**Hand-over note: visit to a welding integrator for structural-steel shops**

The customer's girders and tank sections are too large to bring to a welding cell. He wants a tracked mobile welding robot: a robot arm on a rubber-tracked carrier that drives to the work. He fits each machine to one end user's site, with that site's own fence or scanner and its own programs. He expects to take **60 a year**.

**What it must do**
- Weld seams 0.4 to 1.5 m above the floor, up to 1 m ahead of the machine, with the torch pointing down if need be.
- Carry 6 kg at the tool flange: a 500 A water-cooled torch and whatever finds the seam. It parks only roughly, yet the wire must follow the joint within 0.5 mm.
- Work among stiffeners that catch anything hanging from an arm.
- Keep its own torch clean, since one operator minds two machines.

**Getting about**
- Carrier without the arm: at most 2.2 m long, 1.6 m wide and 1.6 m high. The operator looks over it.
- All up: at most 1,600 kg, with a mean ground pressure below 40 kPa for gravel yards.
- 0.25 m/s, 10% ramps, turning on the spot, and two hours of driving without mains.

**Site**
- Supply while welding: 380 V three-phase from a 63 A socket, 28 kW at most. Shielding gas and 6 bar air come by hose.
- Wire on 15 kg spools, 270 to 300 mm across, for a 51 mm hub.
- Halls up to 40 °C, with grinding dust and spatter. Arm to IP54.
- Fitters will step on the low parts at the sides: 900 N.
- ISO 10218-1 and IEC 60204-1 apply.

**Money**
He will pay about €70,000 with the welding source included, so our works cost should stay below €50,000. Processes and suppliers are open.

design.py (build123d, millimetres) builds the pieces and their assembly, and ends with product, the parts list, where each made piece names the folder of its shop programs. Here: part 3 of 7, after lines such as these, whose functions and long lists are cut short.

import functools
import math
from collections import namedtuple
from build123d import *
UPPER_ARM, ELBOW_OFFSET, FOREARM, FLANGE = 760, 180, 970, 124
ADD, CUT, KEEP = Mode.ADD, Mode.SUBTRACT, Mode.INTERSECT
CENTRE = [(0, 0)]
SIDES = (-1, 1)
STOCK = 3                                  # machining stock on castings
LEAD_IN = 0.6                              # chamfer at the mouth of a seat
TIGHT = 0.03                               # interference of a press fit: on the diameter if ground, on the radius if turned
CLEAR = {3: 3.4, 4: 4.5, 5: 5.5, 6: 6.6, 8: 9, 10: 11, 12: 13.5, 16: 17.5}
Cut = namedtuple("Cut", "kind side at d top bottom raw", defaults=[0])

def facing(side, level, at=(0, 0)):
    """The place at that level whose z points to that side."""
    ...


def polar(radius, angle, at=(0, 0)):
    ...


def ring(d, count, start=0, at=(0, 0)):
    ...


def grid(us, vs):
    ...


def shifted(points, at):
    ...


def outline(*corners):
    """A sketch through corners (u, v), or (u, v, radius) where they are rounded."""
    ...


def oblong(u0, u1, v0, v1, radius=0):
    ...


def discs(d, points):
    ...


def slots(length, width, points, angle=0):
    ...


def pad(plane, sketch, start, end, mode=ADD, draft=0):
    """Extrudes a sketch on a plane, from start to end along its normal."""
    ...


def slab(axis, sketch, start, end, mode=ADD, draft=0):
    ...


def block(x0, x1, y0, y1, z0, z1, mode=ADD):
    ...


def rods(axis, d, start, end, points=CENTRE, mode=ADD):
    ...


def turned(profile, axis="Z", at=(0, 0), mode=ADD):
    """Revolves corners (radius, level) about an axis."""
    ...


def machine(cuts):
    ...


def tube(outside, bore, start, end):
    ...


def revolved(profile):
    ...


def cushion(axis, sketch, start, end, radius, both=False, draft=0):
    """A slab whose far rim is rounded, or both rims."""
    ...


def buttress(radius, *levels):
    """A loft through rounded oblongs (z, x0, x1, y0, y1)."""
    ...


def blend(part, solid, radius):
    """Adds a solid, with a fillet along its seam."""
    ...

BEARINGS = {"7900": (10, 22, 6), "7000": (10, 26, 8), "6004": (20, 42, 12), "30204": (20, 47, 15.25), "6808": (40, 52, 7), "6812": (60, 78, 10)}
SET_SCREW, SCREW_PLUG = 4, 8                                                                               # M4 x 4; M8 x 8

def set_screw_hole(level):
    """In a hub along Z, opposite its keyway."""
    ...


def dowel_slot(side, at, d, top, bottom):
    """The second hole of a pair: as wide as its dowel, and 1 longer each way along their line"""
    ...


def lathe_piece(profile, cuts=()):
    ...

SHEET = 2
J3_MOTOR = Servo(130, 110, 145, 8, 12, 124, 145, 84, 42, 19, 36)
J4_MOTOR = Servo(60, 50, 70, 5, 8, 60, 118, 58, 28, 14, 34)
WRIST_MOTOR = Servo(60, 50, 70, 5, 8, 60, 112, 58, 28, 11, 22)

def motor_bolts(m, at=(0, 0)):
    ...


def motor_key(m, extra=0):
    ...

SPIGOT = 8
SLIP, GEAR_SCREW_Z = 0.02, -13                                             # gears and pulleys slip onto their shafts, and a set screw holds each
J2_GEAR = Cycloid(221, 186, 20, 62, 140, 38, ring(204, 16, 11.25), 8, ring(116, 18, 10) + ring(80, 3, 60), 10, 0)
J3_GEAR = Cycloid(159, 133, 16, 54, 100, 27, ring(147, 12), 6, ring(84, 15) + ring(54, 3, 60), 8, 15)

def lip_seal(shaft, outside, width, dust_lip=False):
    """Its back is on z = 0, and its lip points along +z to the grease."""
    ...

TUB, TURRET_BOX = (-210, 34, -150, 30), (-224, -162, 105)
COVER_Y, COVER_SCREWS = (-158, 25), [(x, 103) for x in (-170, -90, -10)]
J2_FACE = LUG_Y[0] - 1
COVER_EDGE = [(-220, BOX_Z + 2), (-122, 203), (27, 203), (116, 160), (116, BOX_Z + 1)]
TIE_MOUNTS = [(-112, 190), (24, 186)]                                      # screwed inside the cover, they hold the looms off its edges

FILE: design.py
def make_turret_cover_side():
    with BuildPart() as part:
        slab("Y", outline(COVER_EDGE[0], *[(*c, 4) for c in COVER_EDGE[1:4]], COVER_EDGE[4]) - discs(CLEAR[5], COVER_SCREWS + TIE_MOUNTS), COVER_Y[0] - SHEET, COVER_Y[0])
    return part.part


def make_tie_mount():
    with BuildPart() as part:
        slab("Z", oblong(-7, 7, -6, 6, 2), 0, 14)
        rods("Z", 5, 0, 9, mode=CUT)
        block(-3, 3, -6, 6, 10.5, 12.5, CUT)
    return part.part


def make_pack_grip():
    """A split bush in the turret's rear wall. It grips the sleeve of the welding pack, and takes the pull off its hoses"""
    wall = TUB[0] - TURRET_BOX[0] - 0.7
    return revolved([(16.5, -3), (26, -3), (27, 0), (24, 0), (24, wall), (29, wall), (29, wall + 4), (21, wall + 6), (20, wall + 16), (16.5, wall + 16)])


# ================================================================ upper arm
# Rows: x; front and rear edge of the flat left face; the outer face's y, front and rear edge.
ARM_LEFT, ARM_WALL = -98, 11
ARM_ROWS = [(0, -106, 106, -200, -90, 90), (120, -94, 106, -208, -62, 82), (280, -68, 109, -214, -20, 74), (450, -54, 109, -212, 0, 72),
            (600, -58, 99, -203, -14, 64), (UPPER_ARM, -86, 86, -190, -72, 72)]
ARM_HUBS = [(0, J2_FACE - J2_GEAR.reach, -125, 156), (UPPER_ARM, -92, -118, 122)]      # x, the reducer's face, the floor and width of the recess
ARM_CLIPS = [(165, 50), (365, 48), (590, 24)]
ARM_STOP_SEATS, HUB_RELIEF = [(148, 8), (150, -36)], 7
ARM_CLIP_Y = [-210, -214, -204]


def arm_section(row, wall=0):
    x, z0, z1, out, top0, top1 = row
    side = 1.12 * wall
    corners = [(ARM_LEFT - wall, z0 + side, 10), (ARM_LEFT - wall, z1 - side, 10), (out + wall, top1 - 0.7 * wall, 14), (out + wall, top0 + 0.7 * wall, 14)]
    return Plane.YZ.offset(x) * outline(*corners)


def arm_recesses(past=0):
    with BuildPart() as part:
        for x, _, floor, width in ARM_HUBS:
            turned([(0, floor - STOCK), (width / 2, floor - STOCK, 4), (width / 2 + 3, -225 - past), (0, -225 - past)], "Y", (x, 0))
    return part.part


def boss(profile, at):
    """A round boss along Y."""
    with BuildPart() as part:
        turned(profile, "Y", at)
    return part.part


@functools.cache
def upper_arm_outside():
    with BuildPart() as part:
        loft([arm_section(row) for row in ARM_ROWS])
        for row, half in ((ARM_ROWS[0], (-200, 0)), (ARM_ROWS[-1], (UPPER_ARM, UPPER_ARM + 200))):
            end = arm_section(row) & Pos(row[0], 0, 100) * Solid.make_box(20, 600, 200, Plane((-10, -300, -100)))
            revolve(end, Axis((row[0], 0, 0), (0, 1 if row[0] else -1, 0)), 180)
        slab("Z", outline((-120, -160), (75, -209), (75, -240), (-120, -240)), -120, 120, CUT)
        slab("Z", outline((630, -207), (860, -126), (860, -240), (630, -240)), -120, 120, CUT)
        for (x, face, _, _), g in zip(ARM_HUBS, (J2_GEAR, J3_GEAR)):
            blend(part, boss([(0, ARM_LEFT - 4), (g.case_d / 2 + 4, ARM_LEFT - 4), (g.case_d / 2 + 2, face + 4 + STOCK), (0, face + 4 + STOCK)], (x, 0)), 3)
            turned([(0, face + 4 + STOCK), (0.2 * g.output + 1, face + 4 + STOCK), (0.2 * g.output, face - HUB_RELIEF, 2), (0, face - HUB_RELIEF)], "Y", (x, 0), CUT)
        for at in ARM_STOP_SEATS:                                                                     # tapped bosses, left free
            blend(part, boss([(0, ARM_LEFT - 2), (15, ARM_LEFT - 2), (13, ARM_LEFT + 22, 2), (0, ARM_LEFT + 22)], at), 3)
        for turn in (28, -24):
            loft([Plane.XZ.offset(-y) * (Rot(0, 0, turn) * oblong(85, end, -w, w)) for y, end, w in ((ARM_LEFT - 2, 160, 5), (ARM_LEFT + 11, 100, 3.5))], ruled=True)
        for at, y in zip(ARM_CLIPS, ARM_CLIP_Y):
            turned([(0, y + 9), (9, y + 9), (7.5, y - STOCK - 1), (0, y - STOCK - 1)], "Y", at)
    return part.part


@functools.cache
def upper_arm_room(past=0):
    with BuildPart() as part:
        loft([arm_section(row, ARM_WALL) for row in ARM_ROWS])
        slab("Z", outline((-1, -179), (75, -198), (75, -240), (-1, -240)), -120, 120, CUT)
        slab("Z", outline((590, -208), (761, -148), (761, -240), (590, -240)), -120, 120, CUT)
        for x, _, floor, width in ARM_HUBS:
            turned([(0, ARM_LEFT), (width / 2 + 30, ARM_LEFT), (width / 2 + 8, floor - STOCK + 1), (0, floor - STOCK + 1)], "Y", (x, 0), CUT)
            block(x - 35, x + 35, -240, 0, -120, 120, CUT)
        add(arm_recesses(past))
    return part.part


# Holes that air and drain the dry relief behind each hub
ARM_VENTS = [Cut("drill", "+Y", ring(0.4 * g.output - 16, 4, 0, (x, 0)), 6.6, face - HUB_RELIEF, floor - STOCK) for (x, face, floor, _), g in zip(ARM_HUBS, (J2_GEAR, J3_GEAR))]
UPPER_ARM_CUTS = [
    *ARM_VENTS,
    *[cut for (x, face, floor, _), g in zip(ARM_HUBS, (J2_GEAR, J3_GEAR)) for cut in (
        Cut("face", "+Y", [(x, 0)], g.case_d + 9, face + 4 + STOCK, face + 4, 36), Cut("seat", "+Y", [(x, 0)], g.output, face + 4, face, 36),
        Cut("drill", "+Y", shifted(g.output_bolts, (x, 0)), CLEAR[g.output_screw], face, floor - STOCK),
        Cut("sink", "-Y", shifted(g.output_bolts, (x, 0)), 1.5 * g.output_screw + 3.5, floor - STOCK, floor))],
    Cut("tap", "+Y", ARM_STOP_SEATS, 10, ARM_LEFT + 22, ARM_LEFT + 4),
    *[cut for at, y in zip(ARM_CLIPS, ARM_CLIP_Y) for cut in (Cut("sink", "-Y", [at], 20, y - STOCK - 2, y - 2), Cut("tap", "-Y", [at], 5, y - 2, y + 14))]]


def make_upper_arm():
    with BuildPart() as part:
        add(upper_arm_outside())
        add(upper_arm_room(), mode=CUT)
        machine(UPPER_ARM_CUTS)
    return part.part


def make_conduit_clip():
    """Screwed down at the origin; the conduit runs along x."""
    with BuildPart() as part:
        rods("X", 24, -7, 7, [(22, 12)])
        block(-7, 7, -7, 22, 0, 2)
        rods("X", 21, -7, 7, [(22, 12)], CUT)
        rods("Z", CLEAR[5], 0, 2, mode=CUT)
    return part.part


# ================================================================ elbow and J4
BARREL, BARREL_X, J4_AXIS = 144, (115, 335), (0, ELBOW_OFFSET)
ELBOW_LUG, ELBOW_Y = 92, (ARM_HUBS[1][1] + J3_GEAR.reach, -14)
J4_MOTOR_AT, J4_MOTOR_X, J4_GEAR_X, J4_BEARING_X, J4_BELT_X = (106, 194), 160, 292, 150, 126
J4_GEAR_D, J4_BOLTS, J4_OUTPUT, J4_OUTPUT_BOLTS, J4_OUTPUT_X = 128, ring(117, 8, 22.5), 90, ring(62, 8, 22.5), 340
J4_SHAFT, J4_TUBE, J4_HUB, J4_BUSH = (60, 53), (50, 46), (58, 24), 55      # outside and bore; the wave generator's hub: bore and length
J4_TEETH, J4_PULLEY, J4_FLAT, WRIST_TEETH = (32, 50), 18, 29, 20
# A straight key reaches each pulley's set screw through a plugged hole: side, place, outer and inner face
J4_KEY_HOLES = [("+Y", (J4_BELT_X + J4_PULLEY / 2, J4_MOTOR_AT[1]), 148, 138), ("-Y", (J4_BELT_X + J4_PULLEY / 2, ELBOW_OFFSET), -BARREL / 2, -44)]
J4_WALL_X, J4_SLIDE = 153, 2                                               # the motor slides that far either way to tension its belt
BELT_CASE = [(15, 128), (148, 150, 8), (148, 238, 8), (20, 238)]
BELT_COVER_SCREWS = [(-60, ELBOW_OFFSET), (0, 241), (0, 119), (139, 159), (139, 229)]
ELBOW_BOX, ELBOW_GLAND, ELBOW_OUTLET = (118, 250, 78), (152, 112), (214, 114)
FEEDER_BOLTS = grid((138, 168), (98, 118))
ELBOW_LEFT, BELT_COVER_THICK = 70, 3
# The motors' plugs are drawn in through the gland's hole, turned by two fingers through the hand hole underneath, and led out at the left
OUTLET_D, HAND_HOLE, HAND_HOLE_AT, BOX_WALL = 36, (64, 44), (200, 27), (12, 11)      # the walls at the left and underneath
BAND, BAND_ANGLE, WEB_SLOPE = (28, 1.5), 50, 38                            # width and height of the bands along barrel and neck; the web's lower edge
ELBOW_CLIPS = Cut("tap", "+Y", [polar(run, WEB_SLOPE, (166, 30)) for run in (0, 50)], 5, ELBOW_Y[1], ELBOW_Y[1] - 11)
J3_NIPPLE, J3_NIPPLE_X = (-24, 19), -94                                    # on a boss at the back of the lug, with a way to the room between motor and reducer
ELBOW_HOLES = [ELBOW_CLIPS, Cut("tap", "-X", [J3_NIPPLE], 8, J3_NIPPLE_X, J3_NIPPLE_X + 12), Cut("drill", "-X", [J3_NIPPLE], 5, J3_NIPPLE_X, -38)]
ELBOW_CUTS = [
    Cut("face", "-Y", CENTRE, 168, ELBOW_Y[0] - STOCK, ELBOW_Y[0], 90), Cut("seat", "-Y", CENTRE, J3_GEAR.case_d, ELBOW_Y[0], ELBOW_Y[0] + SPIGOT + 1, 90),
    Cut("tap", "-Y", J3_GEAR.bolts, 6, ELBOW_Y[0], ELBOW_Y[0] + 16),
    Cut("sink", "-Y", [ELBOW_GLAND], 50, -77, -74), Cut("tap", "-Y", [ELBOW_GLAND], 36, -74, -52),
    Cut("face", "+Y", CENTRE, 172, ELBOW_Y[1] + STOCK, ELBOW_Y[1], 90), Cut("seat", "+Y", CENTRE, J3_MOTOR.pilot, ELBOW_Y[1], ELBOW_Y[1] - 5, 90),
    Cut("tap", "+Y", motor_bolts(J3_MOTOR), 8, ELBOW_Y[1], ELBOW_Y[1] - 15),
    Cut("sink", "+Y", FEEDER_BOLTS, 24, ELBOW_LEFT + 5, ELBOW_LEFT + 2), Cut("tap", "+Y", FEEDER_BOLTS, 8, ELBOW_LEFT + 2, 58),
    Cut("face", "-X", [J4_AXIS], BARREL + 6, BARREL_X[0] - STOCK, BARREL_X[0], 84), Cut("flat", "-X", (20, 165, 120, 250), 11, BARREL_X[0] - STOCK, BARREL_X[0]),
    Cut("face", "-X", [J4_AXIS], 84, J4_BEARING_X - STOCK, J4_BEARING_X, 70), Cut("seat", "-X", [J4_AXIS], BEARINGS["6812"][1], J4_BEARING_X, J4_BEARING_X + 10.5, 70),
    Cut("flat", "+Y", (J4_MOTOR_X, J4_MOTOR_X + 26, 125, 255), 11, 150, BARREL / 2 + 1), *[Cut("tap", side, [at], SCREW_PLUG, *wall) for side, at, *wall in J4_KEY_HOLES],
    Cut("face", "-X", [J4_MOTOR_AT], J4_MOTOR.pilot + 2 * J4_SLIDE, J4_WALL_X, J4_MOTOR_X + STOCK, 0),
    Cut("drill", "-X", motor_bolts(J4_MOTOR, J4_MOTOR_AT), J4_MOTOR.screw + 2 * J4_SLIDE, J4_WALL_X, J4_MOTOR_X + STOCK),
    Cut("tap", "-X", BELT_COVER_SCREWS, 4, BARREL_X[0], BARREL_X[0] + 10),
    Cut("face", "+X", [J4_AXIS], BARREL + 6, BARREL_X[1] + STOCK, BARREL_X[1], 122), Cut("seat", "+X", [J4_AXIS], J4_GEAR_D, BARREL_X[1], J4_GEAR_X, 96),
    Cut("tap", "+X", shifted(J4_BOLTS, J4_AXIS), 5, J4_GEAR_X, J4_GEAR_X - 15)]


def belt_room():
    y, z = J4_MOTOR_AT
    return discs(90, [J4_AXIS]) + outline((6, 136), (y, z - 32), (y, z + 32), (y - 30, z + 32), (0, 224))


def barrel_band(start, end):
    """A low band on top of the barrel, about the J4 axis."""
    r = BARREL / 2
    with BuildPart() as part:
        slab("X", discs(BARREL + 2 * BAND[1], CENTRE) & outline((-BAND[0] / 2 - 9, r - 8), (BAND[0] / 2 + 9, r - 8), (0, r + 12)), start, end)
    return part.part


@functools.cache
def elbow_casting():
    x0, x1, floor = ELBOW_BOX
    barrel = facing("+X", 0, J4_AXIS) * revolved([(0, BARREL_X[0] - STOCK), (BARREL / 2, BARREL_X[0] - STOCK), (BARREL / 2, BARREL_X[1] + STOCK), (0, BARREL_X[1] + STOCK)])
    web = cushion("Y", discs(2 * ELBOW_LUG, CENTRE) + outline(polar(ELBOW_LUG, -51), (x1, floor), (272, 116), (x0 + 4, 116), (x0 + 4, ELBOW_LUG), (0, ELBOW_LUG)), ELBOW_Y[1], ELBOW_Y[0], 2.5, both=True)
    left_box = cushion("Y", oblong(x0, x1, floor, ELBOW_OFFSET - 6, 5), 0, ELBOW_LEFT, 3, draft=1)
    right_box = cushion("Y", outline((x0, floor, 5), (x1, floor, 5), (280, 122, 5), (280, ELBOW_OFFSET, 5), (x0, ELBOW_OFFSET, 5)), 0, -64, 3, draft=1)
    gland_pad = cushion("Y", oblong(ELBOW_GLAND[0] - 29, ELBOW_GLAND[0] + 29, ELBOW_GLAND[1] - 29, ELBOW_GLAND[1] + 29, 8), -56, -77, 2, draft=6)
    gear_pads = [cushion("Z", oblong(x - 12, x + 12, -37, 37, 4), 230, 260, 2, draft=2) for x in (140, 206)]
    with BuildPart() as part:
        add(barrel)
        for solid in (left_box + right_box, *gear_pads):
            blend(part, solid, 3)
        add([web, gland_pad, cushion("X", outline(*BELT_CASE), BARREL_X[0] - STOCK, J4_MOTOR_X + STOCK, 2)])
        add(buttress(4, (floor + 4, x0 + 2, x1 - 6, -62, -20), (-28, 96, 108, ELBOW_Y[0] - 1, -20)))
        add([Pos(0, *J4_AXIS) * Rot(side * BAND_ANGLE, 0, 0) * barrel_band(BARREL_X[0] - STOCK, BARREL_X[1] + STOCK) for side in SIDES])
        rods("Y", 164, ELBOW_Y[0] - STOCK, ELBOW_Y[0])
        rods("Y", 168, ELBOW_Y[1], ELBOW_Y[1] + STOCK)
        rods("Y", 22, ELBOW_LEFT - 1, ELBOW_LEFT + 5, FEEDER_BOLTS)
        rods("X", 16, J3_NIPPLE_X, -80, [J3_NIPPLE])
        r, inside = OUTLET_D / 2, ELBOW_LEFT - BOX_WALL[0]
        turned([(0, inside - 1), (r + 3, inside - 1), (r, inside + 2, 4), (r, ELBOW_LEFT - 2, 4), (r + 3, ELBOW_LEFT + 1), (0, ELBOW_LEFT + 1)], "Y", ELBOW_OUTLET, CUT)
        slab("Z", slots(*HAND_HOLE, [HAND_HOLE_AT]), floor - 1, floor + BOX_WALL[1] + 1, CUT)
        slab("X", belt_room(), BARREL_X[0] - STOCK, J4_BEARING_X - STOCK, CUT)
        slab("X", Pos(*J4_MOTOR_AT) * oblong(-33, 33, -32, 32, 6), BARREL_X[0] - STOCK, J4_WALL_X, CUT)
        turned([(0, 140), (35, 140), (35, 165), (59, 165, 6), (59, 262, 6), (48, 272), (48, J4_GEAR_X + STOCK), (61, J4_GEAR_X + STOCK), (61, 340), (0, 340)], "X", J4_AXIS, CUT)
        add(cushion("Y", outline((x0 + 11, floor + 11, 5), (x1 - 10, floor + 11, 5), (x1 - 10, 165, 5), (172, 165, 5), (172, 128, 5), (x0 + 11, 128, 5)), -52, 58, 4, both=True), mode=CUT)
        rods("Y", 90, ELBOW_Y[0] - STOCK, ELBOW_Y[1] + STOCK, mode=CUT)
    return part.part


def make_elbow_housing():
    with BuildPart() as part:
        add(elbow_casting())
        machine(ELBOW_CUTS + ELBOW_HOLES)
    return part.part


def make_j4_nut_plate():
    """Clamps the J4 motor to the wall of the belt case, wherever it is set"""
    with BuildPart() as part:
        slab("Z", oblong(-30, 30, -30, 30, 5) - discs(30, CENTRE), 0, PLATE_THICK)
        machine(MOTOR_PLATE_CUTS)
    return part.part


def make_belt_cover():
    with BuildPart() as part:
        slab("X", discs(BARREL - 2, [J4_AXIS]) + outline(*BELT_CASE) - discs(J4_BUSH, [J4_AXIS]) - discs(CLEAR[4], BELT_COVER_SCREWS), BARREL_X[0] - BELT_COVER_THICK, BARREL_X[0])
    return part.part


def make_tube_bush():
    """Clips into the belt cover, and carries the rear end of the guide tube"""
    r, bore = J4_BUSH / 2, J4_TUBE[0] / 2 + 0.15
    return revolved([(bore, 2), (r + 4, 2), (r + 4, 0), (r, 0), (r, -BELT_COVER_THICK), (r + 0.4, -BELT_COVER_THICK), (r - 0.6, -8), (bore + LEAD_IN, -8), (bore, LEAD_IN - 8)])


# The hollow strain-wave gear of J4 bears on z = 0; its output points to +z. Its crossed roller bearing, 70 x 100 x 13, bears 1,160 N m at rest.
# A ball bearing between shoulders holds the wave generator both ways, and a lip seal at each of its ends shuts the grease in.
J4_ROLLERS, J4_BALLS, J4_SEAL, J4_FRONT_SEAL = (100, 70, 23, 36), (85, 65, -12, -2), (85, 65, -21, -15), (64, 56, 19, 23)      # outside, bore, from, to
# The output's bore is wider than that of the wave generator's nose, so that a tube reaches the nose as an anvil
J4_OUTPUT_BORE, J4_NOSE_BORE = 55, 52


def make_j4_gear_case():
    with BuildPart() as part:
        turned([(39, -21), (46, -21), (46, 0), (J4_GEAR_D / 2 - 0.02, 0), (J4_GEAR_D / 2 - 0.02, 12), (53.5, 12), (53.5, 40), (47, 40), (47, 36), (41, 36), (41, 0), (39, 0)])
        for outside, _, start, end in (J4_ROLLERS, J4_BALLS, J4_SEAL):
            rods("Z", outside, start, end, mode=CUT)
        rods("Z", CLEAR[5], 0, 12, J4_BOLTS, CUT)
    return part.part


def j4_seal(outside, shaft, start, end):
    return lip_seal(shaft, outside, end - start)


def make_j4_flexspline():
    top, bore = J4_OUTPUT_X - J4_GEAR_X, J4_OUTPUT_BORE / 2
    with BuildPart() as part:
        turned([(40, 2), (40.7, 2), (40.7, 21), (34.95, 21), (34.95, 37), (J4_OUTPUT / 2 - 0.02, 37), (J4_OUTPUT / 2 - 0.02, top), (bore, top), (bore, 19), (40, 19)])
        rods("Z", J4_FRONT_SEAL[0], J4_FRONT_SEAL[2], J4_FRONT_SEAL[3] + 1, mode=CUT)
        rods("Z", 5, top, top - 11, J4_OUTPUT_BOLTS, CUT)
    return part.part


def make_j4_wave_generator():
    bore, length, seat = J4_HUB[0] / 2, J4_HUB[1], J4_BALLS[1] / 2 - 0.05
    return revolved([(bore, -length), (seat, -length), (seat, -14), (34, -14), (34, -12.05), (seat, -12.05), (seat, -1.95), (34, -1.95), (34, 3), (39.9, 3), (39.9, 14),
                     (28, 14), (28, J4_FRONT_SEAL[3]), (J4_NOSE_BORE / 2, J4_FRONT_SEAL[3]), (J4_NOSE_BORE / 2, -7), (bore, -7)])


J4_SHAFT_LENGTH, J4_SHOULDERS = J4_GEAR_X - 8 - J4_BELT_X, (J4_BEARING_X + BEARINGS["6812"][2] - J4_BELT_X, J4_GEAR_X - J4_HUB[1] - J4_BELT_X)
J4_SPIGOT = J4_HUB[0] + TIGHT
J4_SHAFT_FLAT = Cut("flat", "-X", (-18, 18, -8, J4_PULLEY - 3), 5, -J4_SHAFT[0] / 2, -J4_FLAT)
J4_TUBE_END, J4_TUBE_LENGTH, NECK_WALL_X = 346, 239, 351


def j4_shaft_profile(spigot):
    """The pulley slips on, the bearing's seat is k5, and the ground spigot is a light press fit in the wave generator; each stops at a shoulder."""
    seats = ((-LEAD_IN, 0), (0, LEAD_IN), (0, 23), (0.005, 24), (0.005, J4_SHOULDERS[0]), (1.5, J4_SHOULDERS[0]), (1.5, J4_SHOULDERS[1]))
    return [*[(J4_SHAFT[0] / 2 + grown, z) for grown, z in seats], (spigot / 2, J4_SHOULDERS[1]), (spigot / 2, J4_SHAFT_LENGTH - LEAD_IN), (J4_HUB[0] / 2 - LEAD_IN, J4_SHAFT_LENGTH),
            (J4_SHAFT[1] / 2, J4_SHAFT_LENGTH), (J4_SHAFT[1] / 2, 0)]


def make_j4_input_shaft():
    return lathe_piece(j4_shaft_profile(J4_SPIGOT), [J4_SHAFT_FLAT])


def make_j4_guide_tube():
    """Keeps the cables off the fast input shaft."""
    return tube(*J4_TUBE, 0, J4_TUBE_LENGTH)


def pulley_radius(teeth):
    """HTD 5M."""
    return teeth * 5 / (2 * math.pi) - 0.57


def pulley_teeth(teeth, width):
    r = pulley_radius(teeth)
    slab("Z", discs(2 * r, CENTRE) - discs(3, ring(2 * r - 1, teeth)), 0, width)


def motor_pulley(teeth, width, m):
    """Keyed; its two flanges guide the belt."""
    with BuildPart() as part:
        pulley_teeth(teeth, width)
        for start in (0, width - 1.5):
            rods("Z", 2 * pulley_radius(teeth) + 5, start, start + 1.5)
        slab("Z", discs(m.shaft + SLIP, CENTRE) + motor_key(m, 0.2), 0, width, CUT)
        set_screw_hole(width / 2)
    return part.part


def make_j4_pulley():
    """It has no flanges, so that the belt slides on from the side. Its hub backs the bearing's inner ring."""
    with BuildPart() as part:
        pulley_teeth(J4_TEETH[1], J4_PULLEY)
        rods("Z", J4_SHAFT[0] + 5, J4_PULLEY, J4_BEARING_X - J4_BELT_X)
        rods("Z", J4_SHAFT[0] + SLIP, 0, J4_BEARING_X - J4_BELT_X, mode=CUT)
        set_screw_hole(J4_PULLEY / 2)
    return part.part


def make_wrist_pulley():
    """It has no flanges, so that the belt slides on from the side. A screw in its recess clamps it and both bearings against the shaft's collar."""
    with BuildPart() as part:
        pulley_teeth(WRIST_TEETH, DRIVEN_WIDTH)
        rods("Z", WRIST_SHAFT + SLIP, 0, DRIVEN_WIDTH, mode=CUT)
        rods("Z", 16, DRIVEN_SEAT - DRIVEN_Y, DRIVEN_WIDTH, mode=CUT)
        set_screw_hole(DRIVEN_SCREW)
    return part.part


def belt(a, teeth_a, b, teeth_b, width):
    """Lies on two pulleys about a and b, from z = 0 to its width."""
    span, way = math.dist(a, b), math.degrees(math.atan2(b[1] - a[1], b[0] - a[0]))
    lean = math.degrees(math.acos((pulley_radius(teeth_a) - pulley_radius(teeth_b)) / span))

    def loop(extra):
        ra, rb = pulley_radius(teeth_a) + extra, pulley_radius(teeth_b) + extra
        with BuildSketch() as shape:
            with BuildLine():
                ThreePointArc(polar(ra, way + lean, a), polar(ra, way + 180, a), polar(ra, way - lean, a))
                Line(polar(ra, way - lean, a), polar(rb, way - lean, b))
                ThreePointArc(polar(rb, way - lean, b), polar(rb, way, b), polar(rb, way + lean, b))
                Line(polar(rb, way + lean, b), polar(ra, way + lean, a))
            make_face()
        return shape.sketch

    with BuildPart() as part:
        slab("Z", loop(2) - loop(0.02), 0, width)
    return part.part


NECK_X, NECK_BORE, NECK_FLANGE = (337, 555), 80, 128
NECK_FLARE = 54                                                            # the cables leave the guide tube by a cast flare
FORK_BOLTS, FORK_DOWELS = [polar(51, a) for a in (45, 90, 135, 225, 270, 315)], [(-51, 0), (51, 0)]
NECK_CUTS = [
    Cut("face", "-X", CENTRE, BARREL + 6, NECK_X[0] - STOCK, NECK_X[0], 40), Cut("seat", "-X", CENTRE, J4_OUTPUT, NECK_X[0], J4_OUTPUT_X, 40),
    Cut("seat", "-X", CENTRE, J4_TUBE[0] + 0.15, J4_OUTPUT_X, J4_TUBE_END, 40), Cut("face", "-X", CENTRE, J4_TUBE[1], J4_TUBE_END, NECK_WALL_X + 3, 40),
    Cut("drill", "-X", J4_OUTPUT_BOLTS, CLEAR[5], J4_OUTPUT_X, NECK_WALL_X + 2),
    Cut("face", "+X", CENTRE, NECK_FLANGE + 6, NECK_X[1] + STOCK, NECK_X[1], NECK_BORE), Cut("sink", "+X", J4_OUTPUT_BOLTS, 17, NECK_WALL_X + 2, NECK_WALL_X),
    Cut("tap", "+X", FORK_BOLTS, 6, NECK_X[1], NECK_X[1] - 13), Cut("ream", "+X", FORK_DOWELS, 6, NECK_X[1], NECK_X[1] - 9)]


def neck_casting():
    rear, front = NECK_X[0] - STOCK, NECK_X[1] + STOCK
    with BuildPart() as scoop:
        slab("Y", outline((368, 76), (428, 51, 90), (498, 51, 70), (542, 67), (542, 90), (368, 90)), -48, 48)
    with BuildPart() as part:
        turned([(20, rear), (BARREL / 2, rear), (BARREL / 2, 368, 40), (64, 420, 120), (60, 500, 200), (NECK_FLANGE / 2, 540, 60), (NECK_FLANGE / 2, front),
                (NECK_BORE / 2, front), (NECK_BORE / 2, 410), (56, 372, 5), (56, NECK_WALL_X + 2, 5), (NECK_FLARE / 2, NECK_WALL_X + 2), (20, J4_TUBE_END)], "X")
        add([Rot(side * BAND_ANGLE + turn, 0, 0) * barrel_band(rear, 366) for side in SIDES for turn in (0, 180)])
        add([Rot(45 + 90 * k, 0, 0) * scoop.part for k in range(4)], mode=CUT)
    return part.part


def make_forearm_neck():
    with BuildPart() as part:
        add(neck_casting())
        machine(NECK_CUTS)
    return part.part


J5_AXIS, HUB, FORK_HALF, FORK_GAP, FORK_RIM, FORK_WALL_X = (FOREARM, 0), 56, 74, 57, 9, 569
WRIST_MOTORS, PLATE_Y, PLATE_THICK = {-1: (725.5, 52), 1: (654, 52)}, 63, 5      # J5 on the right, J6 on the left
PLATE_SCREWS = grid((-41, 41), (-18, 18))
PLUG_WINDOWS = {-1: (604, 674, 32, 72), 1: (704, 768, 32, 72)}             # each motor is plugged in through the opposite cheek, with its cover off
BELT_ROOM = 4.5                                                            # between a belt's back and a cast wall
BELT_Y, WRIST_PULLEY, WRIST_SHAFT, SHAFT_FLAT = 71, 14, 10, 4.5
DRIVEN_Y, DRIVEN_WIDTH, DRIVEN_SEAT, DRIVEN_SCREW = 73, 12, 82, 5          # the pulleys at the wrist; the seat of their end screw, and their set screw
J5_PILOT, J5_HOUSING_Y = 70, (64, 68)                                      # the bore in the right cheek, and the flange of the housing in it
COVER_Y0, COVER_HEIGHT, COVER_SEAT = FORK_HALF, 17, 82
CHEEK_SCREWS = [(584, -2), (567, 71.5), (742, 95), (705, 11), (922, 54), polar(HUB - 6, -35, J5_AXIS)]
J5_BOLTS, J5_OUTPUT_BOLTS = ring(81, 8, 22.5), [polar(32, side * a) for side in SIDES for a in (66, 82, 98, 114)]


def fork_side(inset=0, rear=NECK_X[1]):
    with BuildSketch() as shape:
        add(outline((rear, -12 + (rear - NECK_X[1]) / 8), (700, 6, 300), (785, 2, 300), (900, -27), (FOREARM - 30, -46), (FOREARM, 0), (FOREARM - 8, 52), (935, 57), (760, 101, 30), (622, 101, 30), (rear, 73 + 0.42 * (rear - NECK_X[1]))))
        add(discs(2 * HUB, [J5_AXIS]))
        if inset:
            offset(amount=-inset, kind=Kind.INTERSECTION)
    return shape.sketch


def belt_way():
    """The room of the J6 belt where it passes the waist of the cheek."""
    motor, width = Vector(WRIST_MOTORS[1]), 2 * (pulley_radius(WRIST_TEETH) + 2 + BELT_ROOM)
    run = Vector(J5_AXIS) - motor
    return slots(run.length - 60, width, [motor + run / 2], math.degrees(math.atan2(run.Y, run.X)))


FORK_VENTS = [Cut("drill", way, [(586, 30), (590, 52), (791, 26), (791, 48)], 6.6, side * 66, side * 42) for side, way in zip(SIDES, ("-Y", "+Y"))]
FORK_CUTS = [
    *FORK_VENTS,
    Cut("flat", "-X", (-95, 95, -80, 100), 10, NECK_X[1] - STOCK, NECK_X[1]), Cut("drill", "-X", FORK_BOLTS, CLEAR[6], NECK_X[1], FORK_WALL_X),
    Cut("ream", "-X", FORK_DOWELS[:1], 6, NECK_X[1], NECK_X[1] + 8), dowel_slot("-X", FORK_DOWELS[1], 6, NECK_X[1], NECK_X[1] + 8),
    *[cut for side, way in ((-1, "-Y"), (1, "+Y")) for x, z in [WRIST_MOTORS[side]] for cut in (
        Cut("flat", way, (535, 1045, -75, 120), 10, side * (FORK_HALF + STOCK), side * FORK_HALF),
        Cut("flat", way, (x - 51, x + 51, z - 32, z + 32), 9, side * (FORK_HALF), side * PLATE_Y),
        Cut("tap", way, shifted(PLATE_SCREWS, (x, z)), 4, side * PLATE_Y, side * 55), Cut("tap", way, CHEEK_SCREWS, 4, side * FORK_HALF, side * 65))],
    Cut("face", "-Y", [J5_AXIS], 91, -FORK_HALF, -J5_HOUSING_Y[0], 64), Cut("seat", "-Y", [J5_AXIS], J5_PILOT, -J5_HOUSING_Y[0], -53, 64),
    Cut("drill", "-Y", shifted(J5_BOLTS, J5_AXIS), CLEAR[4], -J5_HOUSING_Y[0], -54),
    Cut("face", "+Y", [J5_AXIS], 70, 71, 68, 42), Cut("seat", "+Y", [J5_AXIS], BEARINGS["6808"][1], 68, 61, 42), Cut("face", "+Y", [J5_AXIS], 47, 61, 54, 42),
    *[Cut("flat", way, (FOREARM - 66, FOREARM + 70, *span), 9, top, 0) for way, top in (("+Z", 52), ("-Z", -52)) for span in ((-FORK_GAP, -36), (36, FORK_GAP))]]


def fork_casting():
    rear = NECK_X[1] - STOCK
    with BuildPart() as part:
        for side in SIDES:
            slab("Y", fork_side(rear=rear), 0, side * (FORK_HALF + STOCK), draft=1)
        turned([(0, rear), (NECK_FLANGE / 2, rear), (NECK_FLANGE / 2, FORK_WALL_X, 2), (44.5, FORK_WALL_X), (43, 790, 10), (0, 795)], "X")
        # the gap between the cheeks, with its bevels
        block(806, 1100, -44, 44, -80, 60, CUT)
        loft([Plane.XY.offset(58) * oblong(806, 1100, -44, 44), Plane.XY.offset(102) * oblong(786, 1100, -57, 57)], ruled=True, mode=CUT)
        rods("Y", 246, -FORK_GAP - 2, FORK_GAP + 2, [J5_AXIS], CUT)
        # the motors' room, and the way of the torch cable under it
        slab("Y", outline((FORK_WALL_X, 12), (700, 16), (778, 16), (778, 86, 5), (756, 92), (624, 92), (FORK_WALL_X, 70)), -55, 55, CUT)
        rods("X", 72, rear, 810, mode=CUT)
        block(770, 810, -44, 44, 16, 60, CUT)
        for side, (x, z) in WRIST_MOTORS.items():
            slab("Y", fork_side(FORK_RIM + 2) + belt_way() if side > 0 else fork_side(FORK_RIM + 2), side * 66, side * (FORK_HALF + STOCK), CUT)
            slab("Y", oblong(*PLUG_WINDOWS[side], 8), side * 50, side * 67, CUT)
            slab("Y", oblong(x - 34, x + 34, z - 31.5, z + 31.5, 3), side * 50, side * 67, CUT)
            rods("Y", 98, side * (FORK_GAP - STOCK), side * (FORK_GAP + 3), [J5_AXIS])
        rods("Y", J5_PILOT - 2 * STOCK, -50, -70, [J5_AXIS], CUT)
        rods("Y", 66, 66, 71, [J5_AXIS])
        rods("Y", 42, 50, 72, [J5_AXIS], CUT)
    return part.part


def make_fork():
    with BuildPart() as part:
        add(fork_casting())
        machine(FORK_CUTS)
    return part.part


def cheek_cover_cuts(side):
    out, back = ("+Y", "-Y")[::side]
    return [Cut("flat", back, (540, 1045, -75, 120), 10, side * (COVER_Y0 - 2), side * COVER_Y0), Cut("drill", back, CHEEK_SCREWS, CLEAR[4], side * COVER_Y0, side * (COVER_SEAT + 1)),
            Cut("sink", out, CHEEK_SCREWS, 11, side * (COVER_Y0 + COVER_HEIGHT), side * COVER_SEAT)]


def cheek_cover_casting(side):
    top = COVER_Y0 + COVER_HEIGHT
    with BuildPart() as part:
        slab("Y", fork_side(1, 559), COVER_Y0 - 2, top - 7, draft=2)
        extrude(part.faces().sort_by(Axis.Y)[-1], amount=7, taper=40)
        slab("Y", fork_side(12.5, 559) + belt_way() if side > 0 else fork_side(12.5, 559), COVER_Y0 - 2, top - 4, CUT)
        fillet(part.faces().filter_by(Axis.Y).sort_by(Axis.Y)[-2].edges(), 2.5)
        if side < 0:
            mirror(about=Plane.XZ, mode=Mode.REPLACE)
    return part.part


def cheek_cover(side):
    with BuildPart() as part:
        add(cheek_cover_casting(side))
        machine(cheek_cover_cuts(side))
    return part.part


def make_left_cheek_cover():
    return cheek_cover(1)


def make_right_cheek_cover():
    return cheek_cover(-1)


MOTOR_PLATE_CUTS = [Cut("tap", "+Z", motor_bolts(WRIST_MOTOR), 5, PLATE_THICK, 0)]


def make_motor_plate():
    """Its slots set the belt's tension"""
    with BuildPart() as part:
        slab("Z", oblong(-49, 49, -30, 30, 8) - discs(WRIST_MOTOR.pilot + 0.3, CENTRE) - slots(8.5, CLEAR[4] + 0.5, PLATE_SCREWS), 0, PLATE_THICK)
        machine(MOTOR_PLATE_CUTS)
    return part.part


# ================================================================ wrist
# The strain-wave gear of J5 bears on z = 0; its output points to +z.
J5_RISE = 24


def make_j5_gear_case():
    with BuildPart() as part:
        turned([(33, 3), (J5_PILOT / 2, 3), (J5_PILOT / 2, 0), (45, 0), (45, 15), (36, 15), (36, 8), (33, 8)])
        rods("Z", 4, 0, 11, J5_BOLTS, CUT)
    return part.part

def make_j5_flexspline():
    with BuildPart() as part:
        turned([(32, 1), (32.7, 1), (32.7, 7.8), (28.95, 7.8), (28.95, 16), (36, 16), (36, J5_RISE), (9.98, J5_RISE), (9.98, J5_RISE + 2.5), (0, J5_RISE + 2.5), (0, 15), (11, 15), (11, 7.2), (32, 7.2)])
        rods("Z", 4, 16, J5_RISE, J5_OUTPUT_BOLTS, CUT)
    return part.part


def make_j5_wave_generator():
    return revolved([(5, 1), (31.9, 1), (31.9, 6.5), (10, 6.5), (10, 14), (5, 14)])


# Each input shaft runs in two angular contact bearings, back to back on a shoulder of their housing
J5_BEARINGS, PINION_BEARINGS, SPACER, SHAFT_END = (57, 65), (53, 63), 2, DRIVEN_SEAT - 0.5
J5_SHAFT_PROFILE = [(0, 43), (4.5, 43), (5.02, 43.5), (5.02, 56), (6.5, 56), (6.5, J5_BEARINGS[0]), (WRIST_SHAFT / 2 + 0.003, J5_BEARINGS[0]),
                    (WRIST_SHAFT / 2 + 0.003, SHAFT_END - 0.4), (4.6, SHAFT_END), (0, SHAFT_END)]
PULLEY_FLAT = Cut("flat", "-X", (-12, 12, DRIVEN_Y + 1, SHAFT_END + 8), 5, -WRIST_SHAFT / 2 - 0.1, -SHAFT_FLAT)
END_THREAD = Cut("tap", "+Z", CENTRE, 4, SHAFT_END, SHAFT_END - 10)
J5_HOUSING_PROFILE = [(33.3, 54.5), (J5_PILOT / 2 - 0.5, 54.5), (J5_PILOT / 2 - 0.01, 55), (J5_PILOT / 2 - 0.01, J5_HOUSING_Y[0]), (45, J5_HOUSING_Y[0]), (45, J5_HOUSING_Y[1]), (16, J5_HOUSING_Y[1]),
                      (16, 71), (11.4, 71), (11, 70.6), (11, J5_BEARINGS[1]), (9.5, J5_BEARINGS[1]), (9.5, J5_BEARINGS[1] - SPACER), (11, J5_BEARINGS[1] - SPACER), (11, FORK_GAP + 0.4), (11.4, FORK_GAP), (33.3, FORK_GAP)]
J5_HOUSING_CUTS = [Cut("drill", "+Z", J5_BOLTS, CLEAR[4], *J5_HOUSING_Y[::-1])]


def make_j5_input_shaft():
    return lathe_piece(J5_SHAFT_PROFILE, [END_THREAD, PULLEY_FLAT])


def make_j5_bearing_housing():
    """Its spigot goes through the cheek into the gear's case, and so centres the case, the wave generator and the fork on one another."""
    return lathe_piece(J5_HOUSING_PROFILE, J5_HOUSING_CUTS)


HAND, HAND_X, EAR_Y = 108, (62, 102), (J5_RISE - FORK_GAP, FORK_GAP - 1)
J6_TEETH, J6_MODULE, J6_BACKLASH = (17, 58), 1, 0.04
HYPOID_OFFSET, J6_CENTRES = 6, J6_MODULE * sum(J6_TEETH) / 2               # the wheel's shaft passes the J5 axis at the set's offset
J6_SHAFT_ANGLE = math.degrees(math.asin(HYPOID_OFFSET / J6_CENTRES))
J6_SHAFT, WHEEL_SEATS = polar(J6_CENTRES, J6_SHAFT_ANGLE), (21, 78)        # its two 7000 take 1.4 kN at J6's peak torque, and bear 2.5 at rest
TORCH_CABLE, J6_BORE, J6_SEAL, J6_ROOM_X = 30, 33, (35, 42, 4), 86
J6_BEARING_X, J6_GEAR_X, J6_GEAR_WIDTH = 100, 88, 10
J6_OUTER_HOLES, J6_INNER_BOLTS, TOOL_BOLTS = ring(83, 8, J6_SHAFT_ANGLE), ring(45, 8, 22.5), ring(60, 6)      # the bolt circles of a crossed roller bearing of size RU66
J6_OUTER_BOLTS = J6_OUTER_HOLES[1:]                                        # the pinion lies under the first hole
BEARING_SLEEVE = (13, 10.2, WHEEL_SEATS[1] - WHEEL_SEATS[0] - BEARINGS["7000"][2])      # between their inner rings: outside, bore, length
LINER_D, LINER_FLANGE, LINER_X = 38, 40, J6_ROOM_X - J6_SEAL[2] - 2        # the torch cable's liner, and the seat of its flange
TRUNNION_Y, TRUNNION_SCREWS = (48, 69), [polar(16.5, angle) for angle in (50, 90, 130)]      # they pass under the hypoid wheel's bore
WRIST_CUTS = [
    Cut("face", "+X", CENTRE, HAND + 6, HAND_X[1] + STOCK + 1, HAND_X[1], 0), Cut("seat", "+X", CENTRE, 95, HAND_X[1], J6_BEARING_X, 0),
    Cut("face", "+X", CENTRE, 66, J6_BEARING_X, J6_ROOM_X, 0), Cut("seat", "+X", CENTRE, J6_SEAL[1], J6_ROOM_X, J6_ROOM_X - J6_SEAL[2], 0),
    Cut("face", "+X", CENTRE, LINER_FLANGE + 0.2, J6_ROOM_X - J6_SEAL[2], LINER_X, 0), Cut("face", "+X", CENTRE, LINER_D, LINER_X, HAND_X[0] - 2, 0),
    Cut("seat", "+X", [J6_SHAFT], BEARINGS["7000"][1], HAND_X[1], WHEEL_SEATS[1]), Cut("sink", "+X", [J6_SHAFT], 18, WHEEL_SEATS[1], WHEEL_SEATS[1] - 1),
    Cut("drill", "+X", [J6_SHAFT], BEARING_SLEEVE[0] + 1, WHEEL_SEATS[1] - 1, WHEEL_SEATS[0]), Cut("tap", "+X", J6_OUTER_BOLTS, 4, J6_BEARING_X, J6_BEARING_X - 13),
    Cut("seat", "-X", [J6_SHAFT], 30, -42, WHEEL_SEATS[0]), Cut("seat", "-X", [J6_SHAFT], BEARINGS["7000"][1], WHEEL_SEATS[0], WHEEL_SEATS[0] + 8),
    Cut("sink", "-X", [J6_SHAFT], 18, WHEEL_SEATS[0] + 8, WHEEL_SEATS[0] + 9),
    Cut("face", "-Y", CENTRE, 96, EAR_Y[0] - STOCK, EAR_Y[0], 0), Cut("seat", "-Y", CENTRE, 20, EAR_Y[0], EAR_Y[0] + 3), Cut("drill", "-Y", J5_OUTPUT_BOLTS, CLEAR[4], EAR_Y[0], -21),
    Cut("flat", "+Y", (-60, 58, -40, 40), 9, EAR_Y[1] + STOCK, EAR_Y[1]), Cut("seat", "+Y", CENTRE, 40, EAR_Y[1], TRUNNION_Y[0]), Cut("sink", "+Y", J5_OUTPUT_BOLTS, 8, -21, -24),
    Cut("tap", "+Y", [(u, -v) for u, v in TRUNNION_SCREWS], 3, TRUNNION_Y[0], TRUNNION_Y[0] - 10)]


def wrist_casting():
    rear, front = HAND_X[0], HAND_X[1] + STOCK
    right, left = EAR_Y[0] - STOCK, EAR_Y[1] + STOCK
    low, high = HYPOID_OFFSET - 20, HYPOID_OFFSET + 19
    plans = [oblong(rear - 1, front + 1, -60, 60), outline((-40, right), (40, right), (50, EAR_Y[0] + 1), (rear + 8, EAR_Y[0] + 1), (rear + 8, -21.5), (-40, -21.5)),
             outline((-42, 18.5), (rear + 8, 18.5), (rear + 8, 48), (rear - 4, 48), (26, left), (-42, left))]
    sides = [("X", discs(HAND, CENTRE), 0, 120), ("Y", discs(74, CENTRE) + outline((0, -30), (rear + 9, -26), (rear + 9, 26), (0, 30)), -40, -15),
             ("Y", discs(50, CENTRE) + outline((-44, low), (rear + 9, low), (rear + 9, 18), (32, high), (-44, high)), 14, 62)]
    hand, *ears = [drafted_from_middle(plan, *side) for plan, side in zip(plans, sides)]
    with BuildPart() as part:
        add(hand)
        for ear, radius in zip(ears, (3, 2)):
            blend(part, ear, radius)
    return part.part


def drafted_from_middle(plan, *side):
    """What a plan, drafted up and down from z = 0, has in common with a slab."""
    with BuildPart() as part:
        for end in (-58, 58):
            slab("Z", plan, 0, end, draft=1)
        slab(*side, KEEP)
    return part.part


def make_wrist_body():
    with BuildPart() as part:
        add(wrist_casting())
        machine(WRIST_CUTS)
    return part.part


# The trunnion is pressed into the wrist's left ear, runs in the cheek, and carries the hypoid pinion on two 7000
# Three M3 screws hold it on the floor of its seat with 7.5 kN, against the pinion's thrust of 1.4.
TRUNNION_PROFILE = [(19.4, TRUNNION_Y[0]), (20 + TIGHT, TRUNNION_Y[0] + LEAD_IN), (20 + TIGHT, 57), (20.005, 58), (20.005, TRUNNION_Y[1] - LEAD_IN), (19.4, TRUNNION_Y[1]), (13.5, TRUNNION_Y[1]),
                    (13, TRUNNION_Y[1] - 0.5), (13, PINION_BEARINGS[1]), (11, PINION_BEARINGS[1]), (11, PINION_BEARINGS[1] - SPACER), (13, PINION_BEARINGS[1] - SPACER), (13, 52.7), (17.7, TRUNNION_Y[0])]
TRUNNION_CUTS = [Cut("drill", "+Z", TRUNNION_SCREWS, CLEAR[3], *TRUNNION_Y[::-1])]
LINER_PROFILE = [(LINER_D / 2 - 0.3, 60.4), (LINER_D / 2 + TIGHT, 61.5), (LINER_D / 2 + TIGHT, LINER_X), (LINER_FLANGE / 2, LINER_X), (LINER_FLANGE / 2, LINER_X + 1.6), (J6_BORE / 2, LINER_X + 1.6),
                 (J6_BORE / 2, 72), (17.2, 63), (17.9, 60.4)]


def make_trunnion():
    return lathe_piece(TRUNNION_PROFILE, TRUNNION_CUTS)


def make_bearing_sleeve():
    """Its ground length sets the preload of the hypoid wheel's bearings"""
    outside, bore, length = BEARING_SLEEVE
    return tube(outside, bore, 0, length)


def make_cable_liner():
    """Its flared mouth keeps the torch cable off the edge of the hand's bore as J5 bends"""
    return lathe_piece(LINER_PROFILE)


def make_hypoid_pinion():
    """Its three spiral teeth are drawn as their cone"""
    r, collar = WRIST_SHAFT / 2, PINION_BEARINGS[0]
    return lathe_piece([(0, 43), (4.1, 43), (4.5, 51.5), (6.5, 51.5), (6.5, collar), (r, collar), (r, SHAFT_END - 0.4), (r - 0.4, SHAFT_END), (0, SHAFT_END)], [END_THREAD, PULLEY_FLAT])


def make_hypoid_wheel():
    """The spacer behind its shoulder is chosen on a gauge shaft, to set the backlash. Its bearing seats are k5."""
    r, shoulder, step, end = WRIST_SHAFT / 2 + 0.006, WHEEL_SEATS[0] - SPACER, J6_GEAR_X - 0.5, J6_GEAR_X + J6_GEAR_WIDTH
    with BuildPart() as part:
        turned([(0, 6.5), (8, 6.5), (9, 4.6), (14, 4.6), (14, 9), (6.5, 9), (6.5, shoulder), (r, shoulder), (r, step), (4, step), (4, end), (0, end)])
        with Locations((0, 0, 4.6)), PolarLocations(11.5, 36), Locations(Rot(0, 0, 30)):
            Box(8, 0.7, 2.4, mode=CUT)
    return part.part


def make_j6_seal():
    """Runs on the sleeve of the J6 gear, and parts the gears' room from the torch cable's way."""
    return lip_seal(*J6_SEAL)


def spur_gear(module, teeth):
    """Involute teeth of 20 degrees, one of them on +x."""
    pitch, tip, root = module * teeth / 2, module * (teeth / 2 + 1), module * (teeth / 2 - 1.25)
    base = pitch * math.cos(math.radians(20))

    def half(r):
        roll = math.acos(base / max(r, base))
        return math.degrees((math.pi * module / 2 - J6_BACKLASH) / (2 * pitch) + math.tan(math.radians(20)) - math.radians(20) - math.tan(roll) + roll)

    radii = [max(root, base) + (tip - max(root, base)) * k / 2 for k in range(3)]
    edges = []
    for k in range(teeth):
        at, step = 360 * k / teeth, 360 / teeth
        for side in SIDES:
            edges.append(Edge.make_three_point_arc(*[polar(r, at + side * half(r)) for r in radii]))
            if root < base:
                edges.append(Edge.make_line(polar(root, at + side * half(base)), polar(base, at + side * half(base))))
        edges.append(Edge.make_line(polar(tip, at - half(tip)), polar(tip, at + half(tip))))
        edges.append(Edge.make_line(polar(root, at + half(root)), polar(root, at + step - half(root))))
    return Sketch([Face(Wire.combine(edges)[0])])


def pinion_profile(bore):
    tip = J6_MODULE * (J6_TEETH[0] / 2 + 1)
    return [(tip, 0), (tip, J6_GEAR_WIDTH), (4.4, J6_GEAR_WIDTH), (bore / 2, J6_GEAR_WIDTH - 0.4), (bore / 2, 0.4), (4.4, 0)]


J6_PINION_BORE = 8 - TIGHT
J6_GEAR_PROFILE = [(J6_MODULE * (J6_TEETH[1] / 2 + 1), 0), (J6_MODULE * (J6_TEETH[1] / 2 + 1), J6_GEAR_WIDTH), (27, J6_GEAR_WIDTH), (27, 12), (17.48, 12), (17.48, 13.7), (17.2, 14),
                   (J6_BORE / 2, 14), (J6_BORE / 2, -6), (J6_SEAL[0] / 2 - 0.3, -6), (J6_SEAL[0] / 2, -5.2), (J6_SEAL[0] / 2, -LEAD_IN), (J6_SEAL[0] / 2 + LEAD_IN, 0)]
J6_GEAR_CUTS = [Cut("tap", "+Z", J6_INNER_BOLTS, 4, 12, 0)]


def toothed(profile, teeth, cuts=()):
    with BuildPart() as part:
        turned(profile)
        slab("Z", discs(2 * J6_MODULE * teeth, CENTRE) - spur_gear(J6_MODULE, teeth), 0, J6_GEAR_WIDTH, CUT)
        machine(cuts)
    return part.part


def make_j6_pinion():
    return toothed(pinion_profile(J6_PINION_BORE), J6_TEETH[0])


def make_j6_gear():
    return toothed(J6_GEAR_PROFILE, J6_TEETH[1], J6_GEAR_CUTS)


def j6_bearing_ring(inner):
    with BuildPart() as part:
        add(tube(65.9, 35, 0, 15) if inner else tube(95, 66, 0, 15))
        rods("Z", CLEAR[4], 0, 15, J6_INNER_BOLTS if inner else J6_OUTER_HOLES, CUT)
    return part.part


BEARING_CAP_PROFILE = [(53.5, 102.5), (53.5, 118), (52.5, 119), (36, 119), (36, 115), (47.55, 115), (47.55, 103.1), (48.1, 102.5)]
BEARING_CAP_CUTS = [Cut("drill", "+Z", J6_OUTER_BOLTS, CLEAR[4], 119, 115)]
TOOL_PILOT, MOUNT_PILOT, BRACKET_THICK = 36, 40, 4
TOOL_FLANGE_PROFILE = [(17.2, -11), (17.48, -10.7), (17.48, -9), (29, -9), (29, -8), (35, -8), (35, -0.6), (34.4, 0), (TOOL_PILOT / 2 - 0.03, 0), (TOOL_PILOT / 2 - 0.03, 6.5),
                       (TOOL_PILOT / 2 - 0.5, 7), (J6_BORE / 2, 7), (J6_BORE / 2, -11)]
TOOL_DOWEL = [polar(30, 30)]
TOOL_FLANGE_CUTS = [Cut("sink", "+Z", J6_INNER_BOLTS, 7.5, 0, -4.5), Cut("drill", "+Z", J6_INNER_BOLTS, CLEAR[4], -4.5, -9), Cut("tap", "+Z", TOOL_BOLTS, 4, 0, -9),
                    Cut("ream", "+Z", TOOL_DOWEL, 4, 0, -9)]
# The camera's bracket lies on the earthed flange; the insulator lies between it and the torch.
INSULATOR = (BRACKET_THICK, 18)
BUSH, BUSH_Z, BUSH_LENGTH = 5.6, 28, 20                                    # the holes for the bushes, and their shoulder
INSULATOR_PROFILE = [(38, INSULATOR[0]), (38, INSULATOR[1] - 1), (37, INSULATOR[1]), (MOUNT_PILOT / 2 - 0.05, INSULATOR[1]), (MOUNT_PILOT / 2 - 0.05, INSULATOR[1] + 2.4),
                     (MOUNT_PILOT / 2 - LEAD_IN, INSULATOR[1] + 3), (J6_BORE / 2, INSULATOR[1] + 3), (J6_BORE / 2, 7.5), (TOOL_PILOT / 2 + 0.03, 7.5), (TOOL_PILOT / 2 + 0.03, INSULATOR[0])]
INSULATOR_CUTS = [Cut("drill", "-Z", TOOL_BOLTS, BUSH, *INSULATOR), Cut("drill", "-Z", TOOL_DOWEL, 4.1, *INSULATOR)]


def make_bearing_cap():
    return lathe_piece(BEARING_CAP_PROFILE, BEARING_CAP_CUTS)


def make_tool_flange():
    return lathe_piece(TOOL_FLANGE_PROFILE, TOOL_FLANGE_CUTS)


def make_torch_insulator():
    """With a bush round each screw, it keeps the welding current out of the arm's bearings."""
    return lathe_piece(INSULATOR_PROFILE, INSULATOR_CUTS)


def make_insulating_bush():
    """It reaches 10 into the insulator, and its cup stands 6 above the screw's head."""
    return revolved([(2.1, -BUSH_LENGTH), (BUSH / 2 - 0.05, -BUSH_LENGTH), (BUSH / 2 - 0.05, 0), (4.4, 0), (4.4, 12), (3.65, 12), (3.65, 2), (2.1, 2)])


# ================================================================ welding gear
# The torch and its camera are built along z from the tool flange; the neck bends toward -y, where the camera is.
CHEEK_THICK, BRACKET_HALF = 3, 72
SENSOR_Z = (INSULATOR[1], 48)
SWIVEL, SWIVEL_Z = 32, -18                                                 # the torch's rotary union, and its rear end
NECK_STRAIGHT, NECK_RADIUS, NECK_BEND, NECK_RUN, NOZZLE = 290, 90, 22, 85, 72
NECK_END = Pos(0, -NECK_RADIUS, NECK_STRAIGHT) * Rot(NECK_BEND, 0, 0) * Pos(0, NECK_RADIUS, NECK_RUN)
WIRE_TIP = NOZZLE + 14
BOOT_RIBS = [(56, 95), (55, 103), (53, 111), (43, 132)]                    # diameter, level
CAMERA, CAMERA_SIZE = Pos(0, -92, 172) * Rot(-14, 0, 0), (134, 56, 100)
CAMERA_CHEEK_SCREWS, CAMERA_COVER_SCREWS = [(-20, 42), (-102, 42)], grid((-57, 57), (-41, 33))
CAMERA_BRACKET_CUTS = [Cut("tap", way, CAMERA_CHEEK_SCREWS, 4, side * BRACKET_HALF, side * (BRACKET_HALF - BRACKET_THICK)) for side, way in zip(SIDES, ("-X", "+X"))]
CAMERA_BRACKET_CUTS += [Cut("drill", "-Z", TOOL_DOWEL, 4.1, 0, BRACKET_THICK)]
BRACKET_BACK, CLIP_TAB, CAMERA_CLIP = -118, (28, 56), (0, 54)              # the conduit is clamped to a tab behind the torch
CLIP_TAB_Y = BRACKET_BACK - 2 * BRACKET_THICK
CAMERA_BRACKET_CUTS += [Cut("tap", "-Y", [CAMERA_CLIP], 5, CLIP_TAB_Y, CLIP_TAB_Y + BRACKET_THICK)]
CAMERA_SCREWS = [((CAMERA * Pos(0, y, z)).position.Y, (CAMERA * Pos(0, y, z)).position.Z) for y, z in ((-10, -32), (-10, 4))]


def make_shock_sensor():
    with BuildPart() as part:
        turned([(J6_BORE / 2, SENSOR_Z[0]), (36, SENSOR_Z[0]), (36, SENSOR_Z[1]), (18, SENSOR_Z[1]), (18, SENSOR_Z[1] - 14), (J6_BORE / 2, SENSOR_Z[1] - 14)])
        rods("Z", MOUNT_PILOT, SENSOR_Z[0], SENSOR_Z[0] + 3.5, mode=CUT)
        rods("Z", BUSH, *SENSOR_Z, TOOL_BOLTS, CUT)
        rods("Z", 9, BUSH_Z, SENSOR_Z[1], TOOL_BOLTS, CUT)
    return part.part


def make_torch_ring():
    return tube(75, 36, SENSOR_Z[1], SENSOR_Z[1] + 5)


def make_torch_neck():
    """Its rotary union lies in the hollow flange, in an insulating jacket: J4 and J6 turn without twisting the torch cable. The union's rotor is not drawn"""
    z = SENSOR_Z[1] + 5
    with BuildPart() as part:
        turned([(0, z - 17), (18, z - 17), (18, z), (38, z), (38, z + 16), (33, z + 20), (33, z + 32), (27, z + 38), (25, z + 60), (20, z + 80), (14, z + 108), (10, z + 112), (10, NECK_STRAIGHT), (0, NECK_STRAIGHT)])
        for d, level in BOOT_RIBS:
            turned([(0, level), (d / 2, level, 1.2), (d / 2, level + 3, 1.2), (0, level + 3)])
        revolve(Pos(0, 0, NECK_STRAIGHT) * discs(20, CENTRE), Axis((0, -NECK_RADIUS, NECK_STRAIGHT), (1, 0, 0)), NECK_BEND)
        pad(Plane(NECK_END), discs(20, CENTRE), -NECK_RUN, 14)
        pad(Plane(NECK_END), discs(8, CENTRE), 4, 14, CUT)
        turned([(0, SWIVEL_Z), (SWIVEL / 2 - 1, SWIVEL_Z), (SWIVEL / 2, SWIVEL_Z + 1), (SWIVEL / 2, z), (0, z)])
    return part.part


def make_nozzle():
    return revolved([(10, 0), (13, 0), (13, 45), (10, NOZZLE), (8, NOZZLE), (10, 45)])


def make_contact_tip():
    """Tip holder with its gas holes, the contact tip, and the wire that stands out of it."""
    with BuildPart() as part:
        turned([(0, 14), (7, 14), (7, 40), (4, 42), (4, NOZZLE - 6), (2.5, NOZZLE - 1), (0.6, NOZZLE - 1), (0.6, WIRE_TIP), (0, WIRE_TIP)])
        rods("Z", 8, 4, 14)
        rods("X", 2.5, -8, 8, [(0, 30)], CUT)
    return part.part
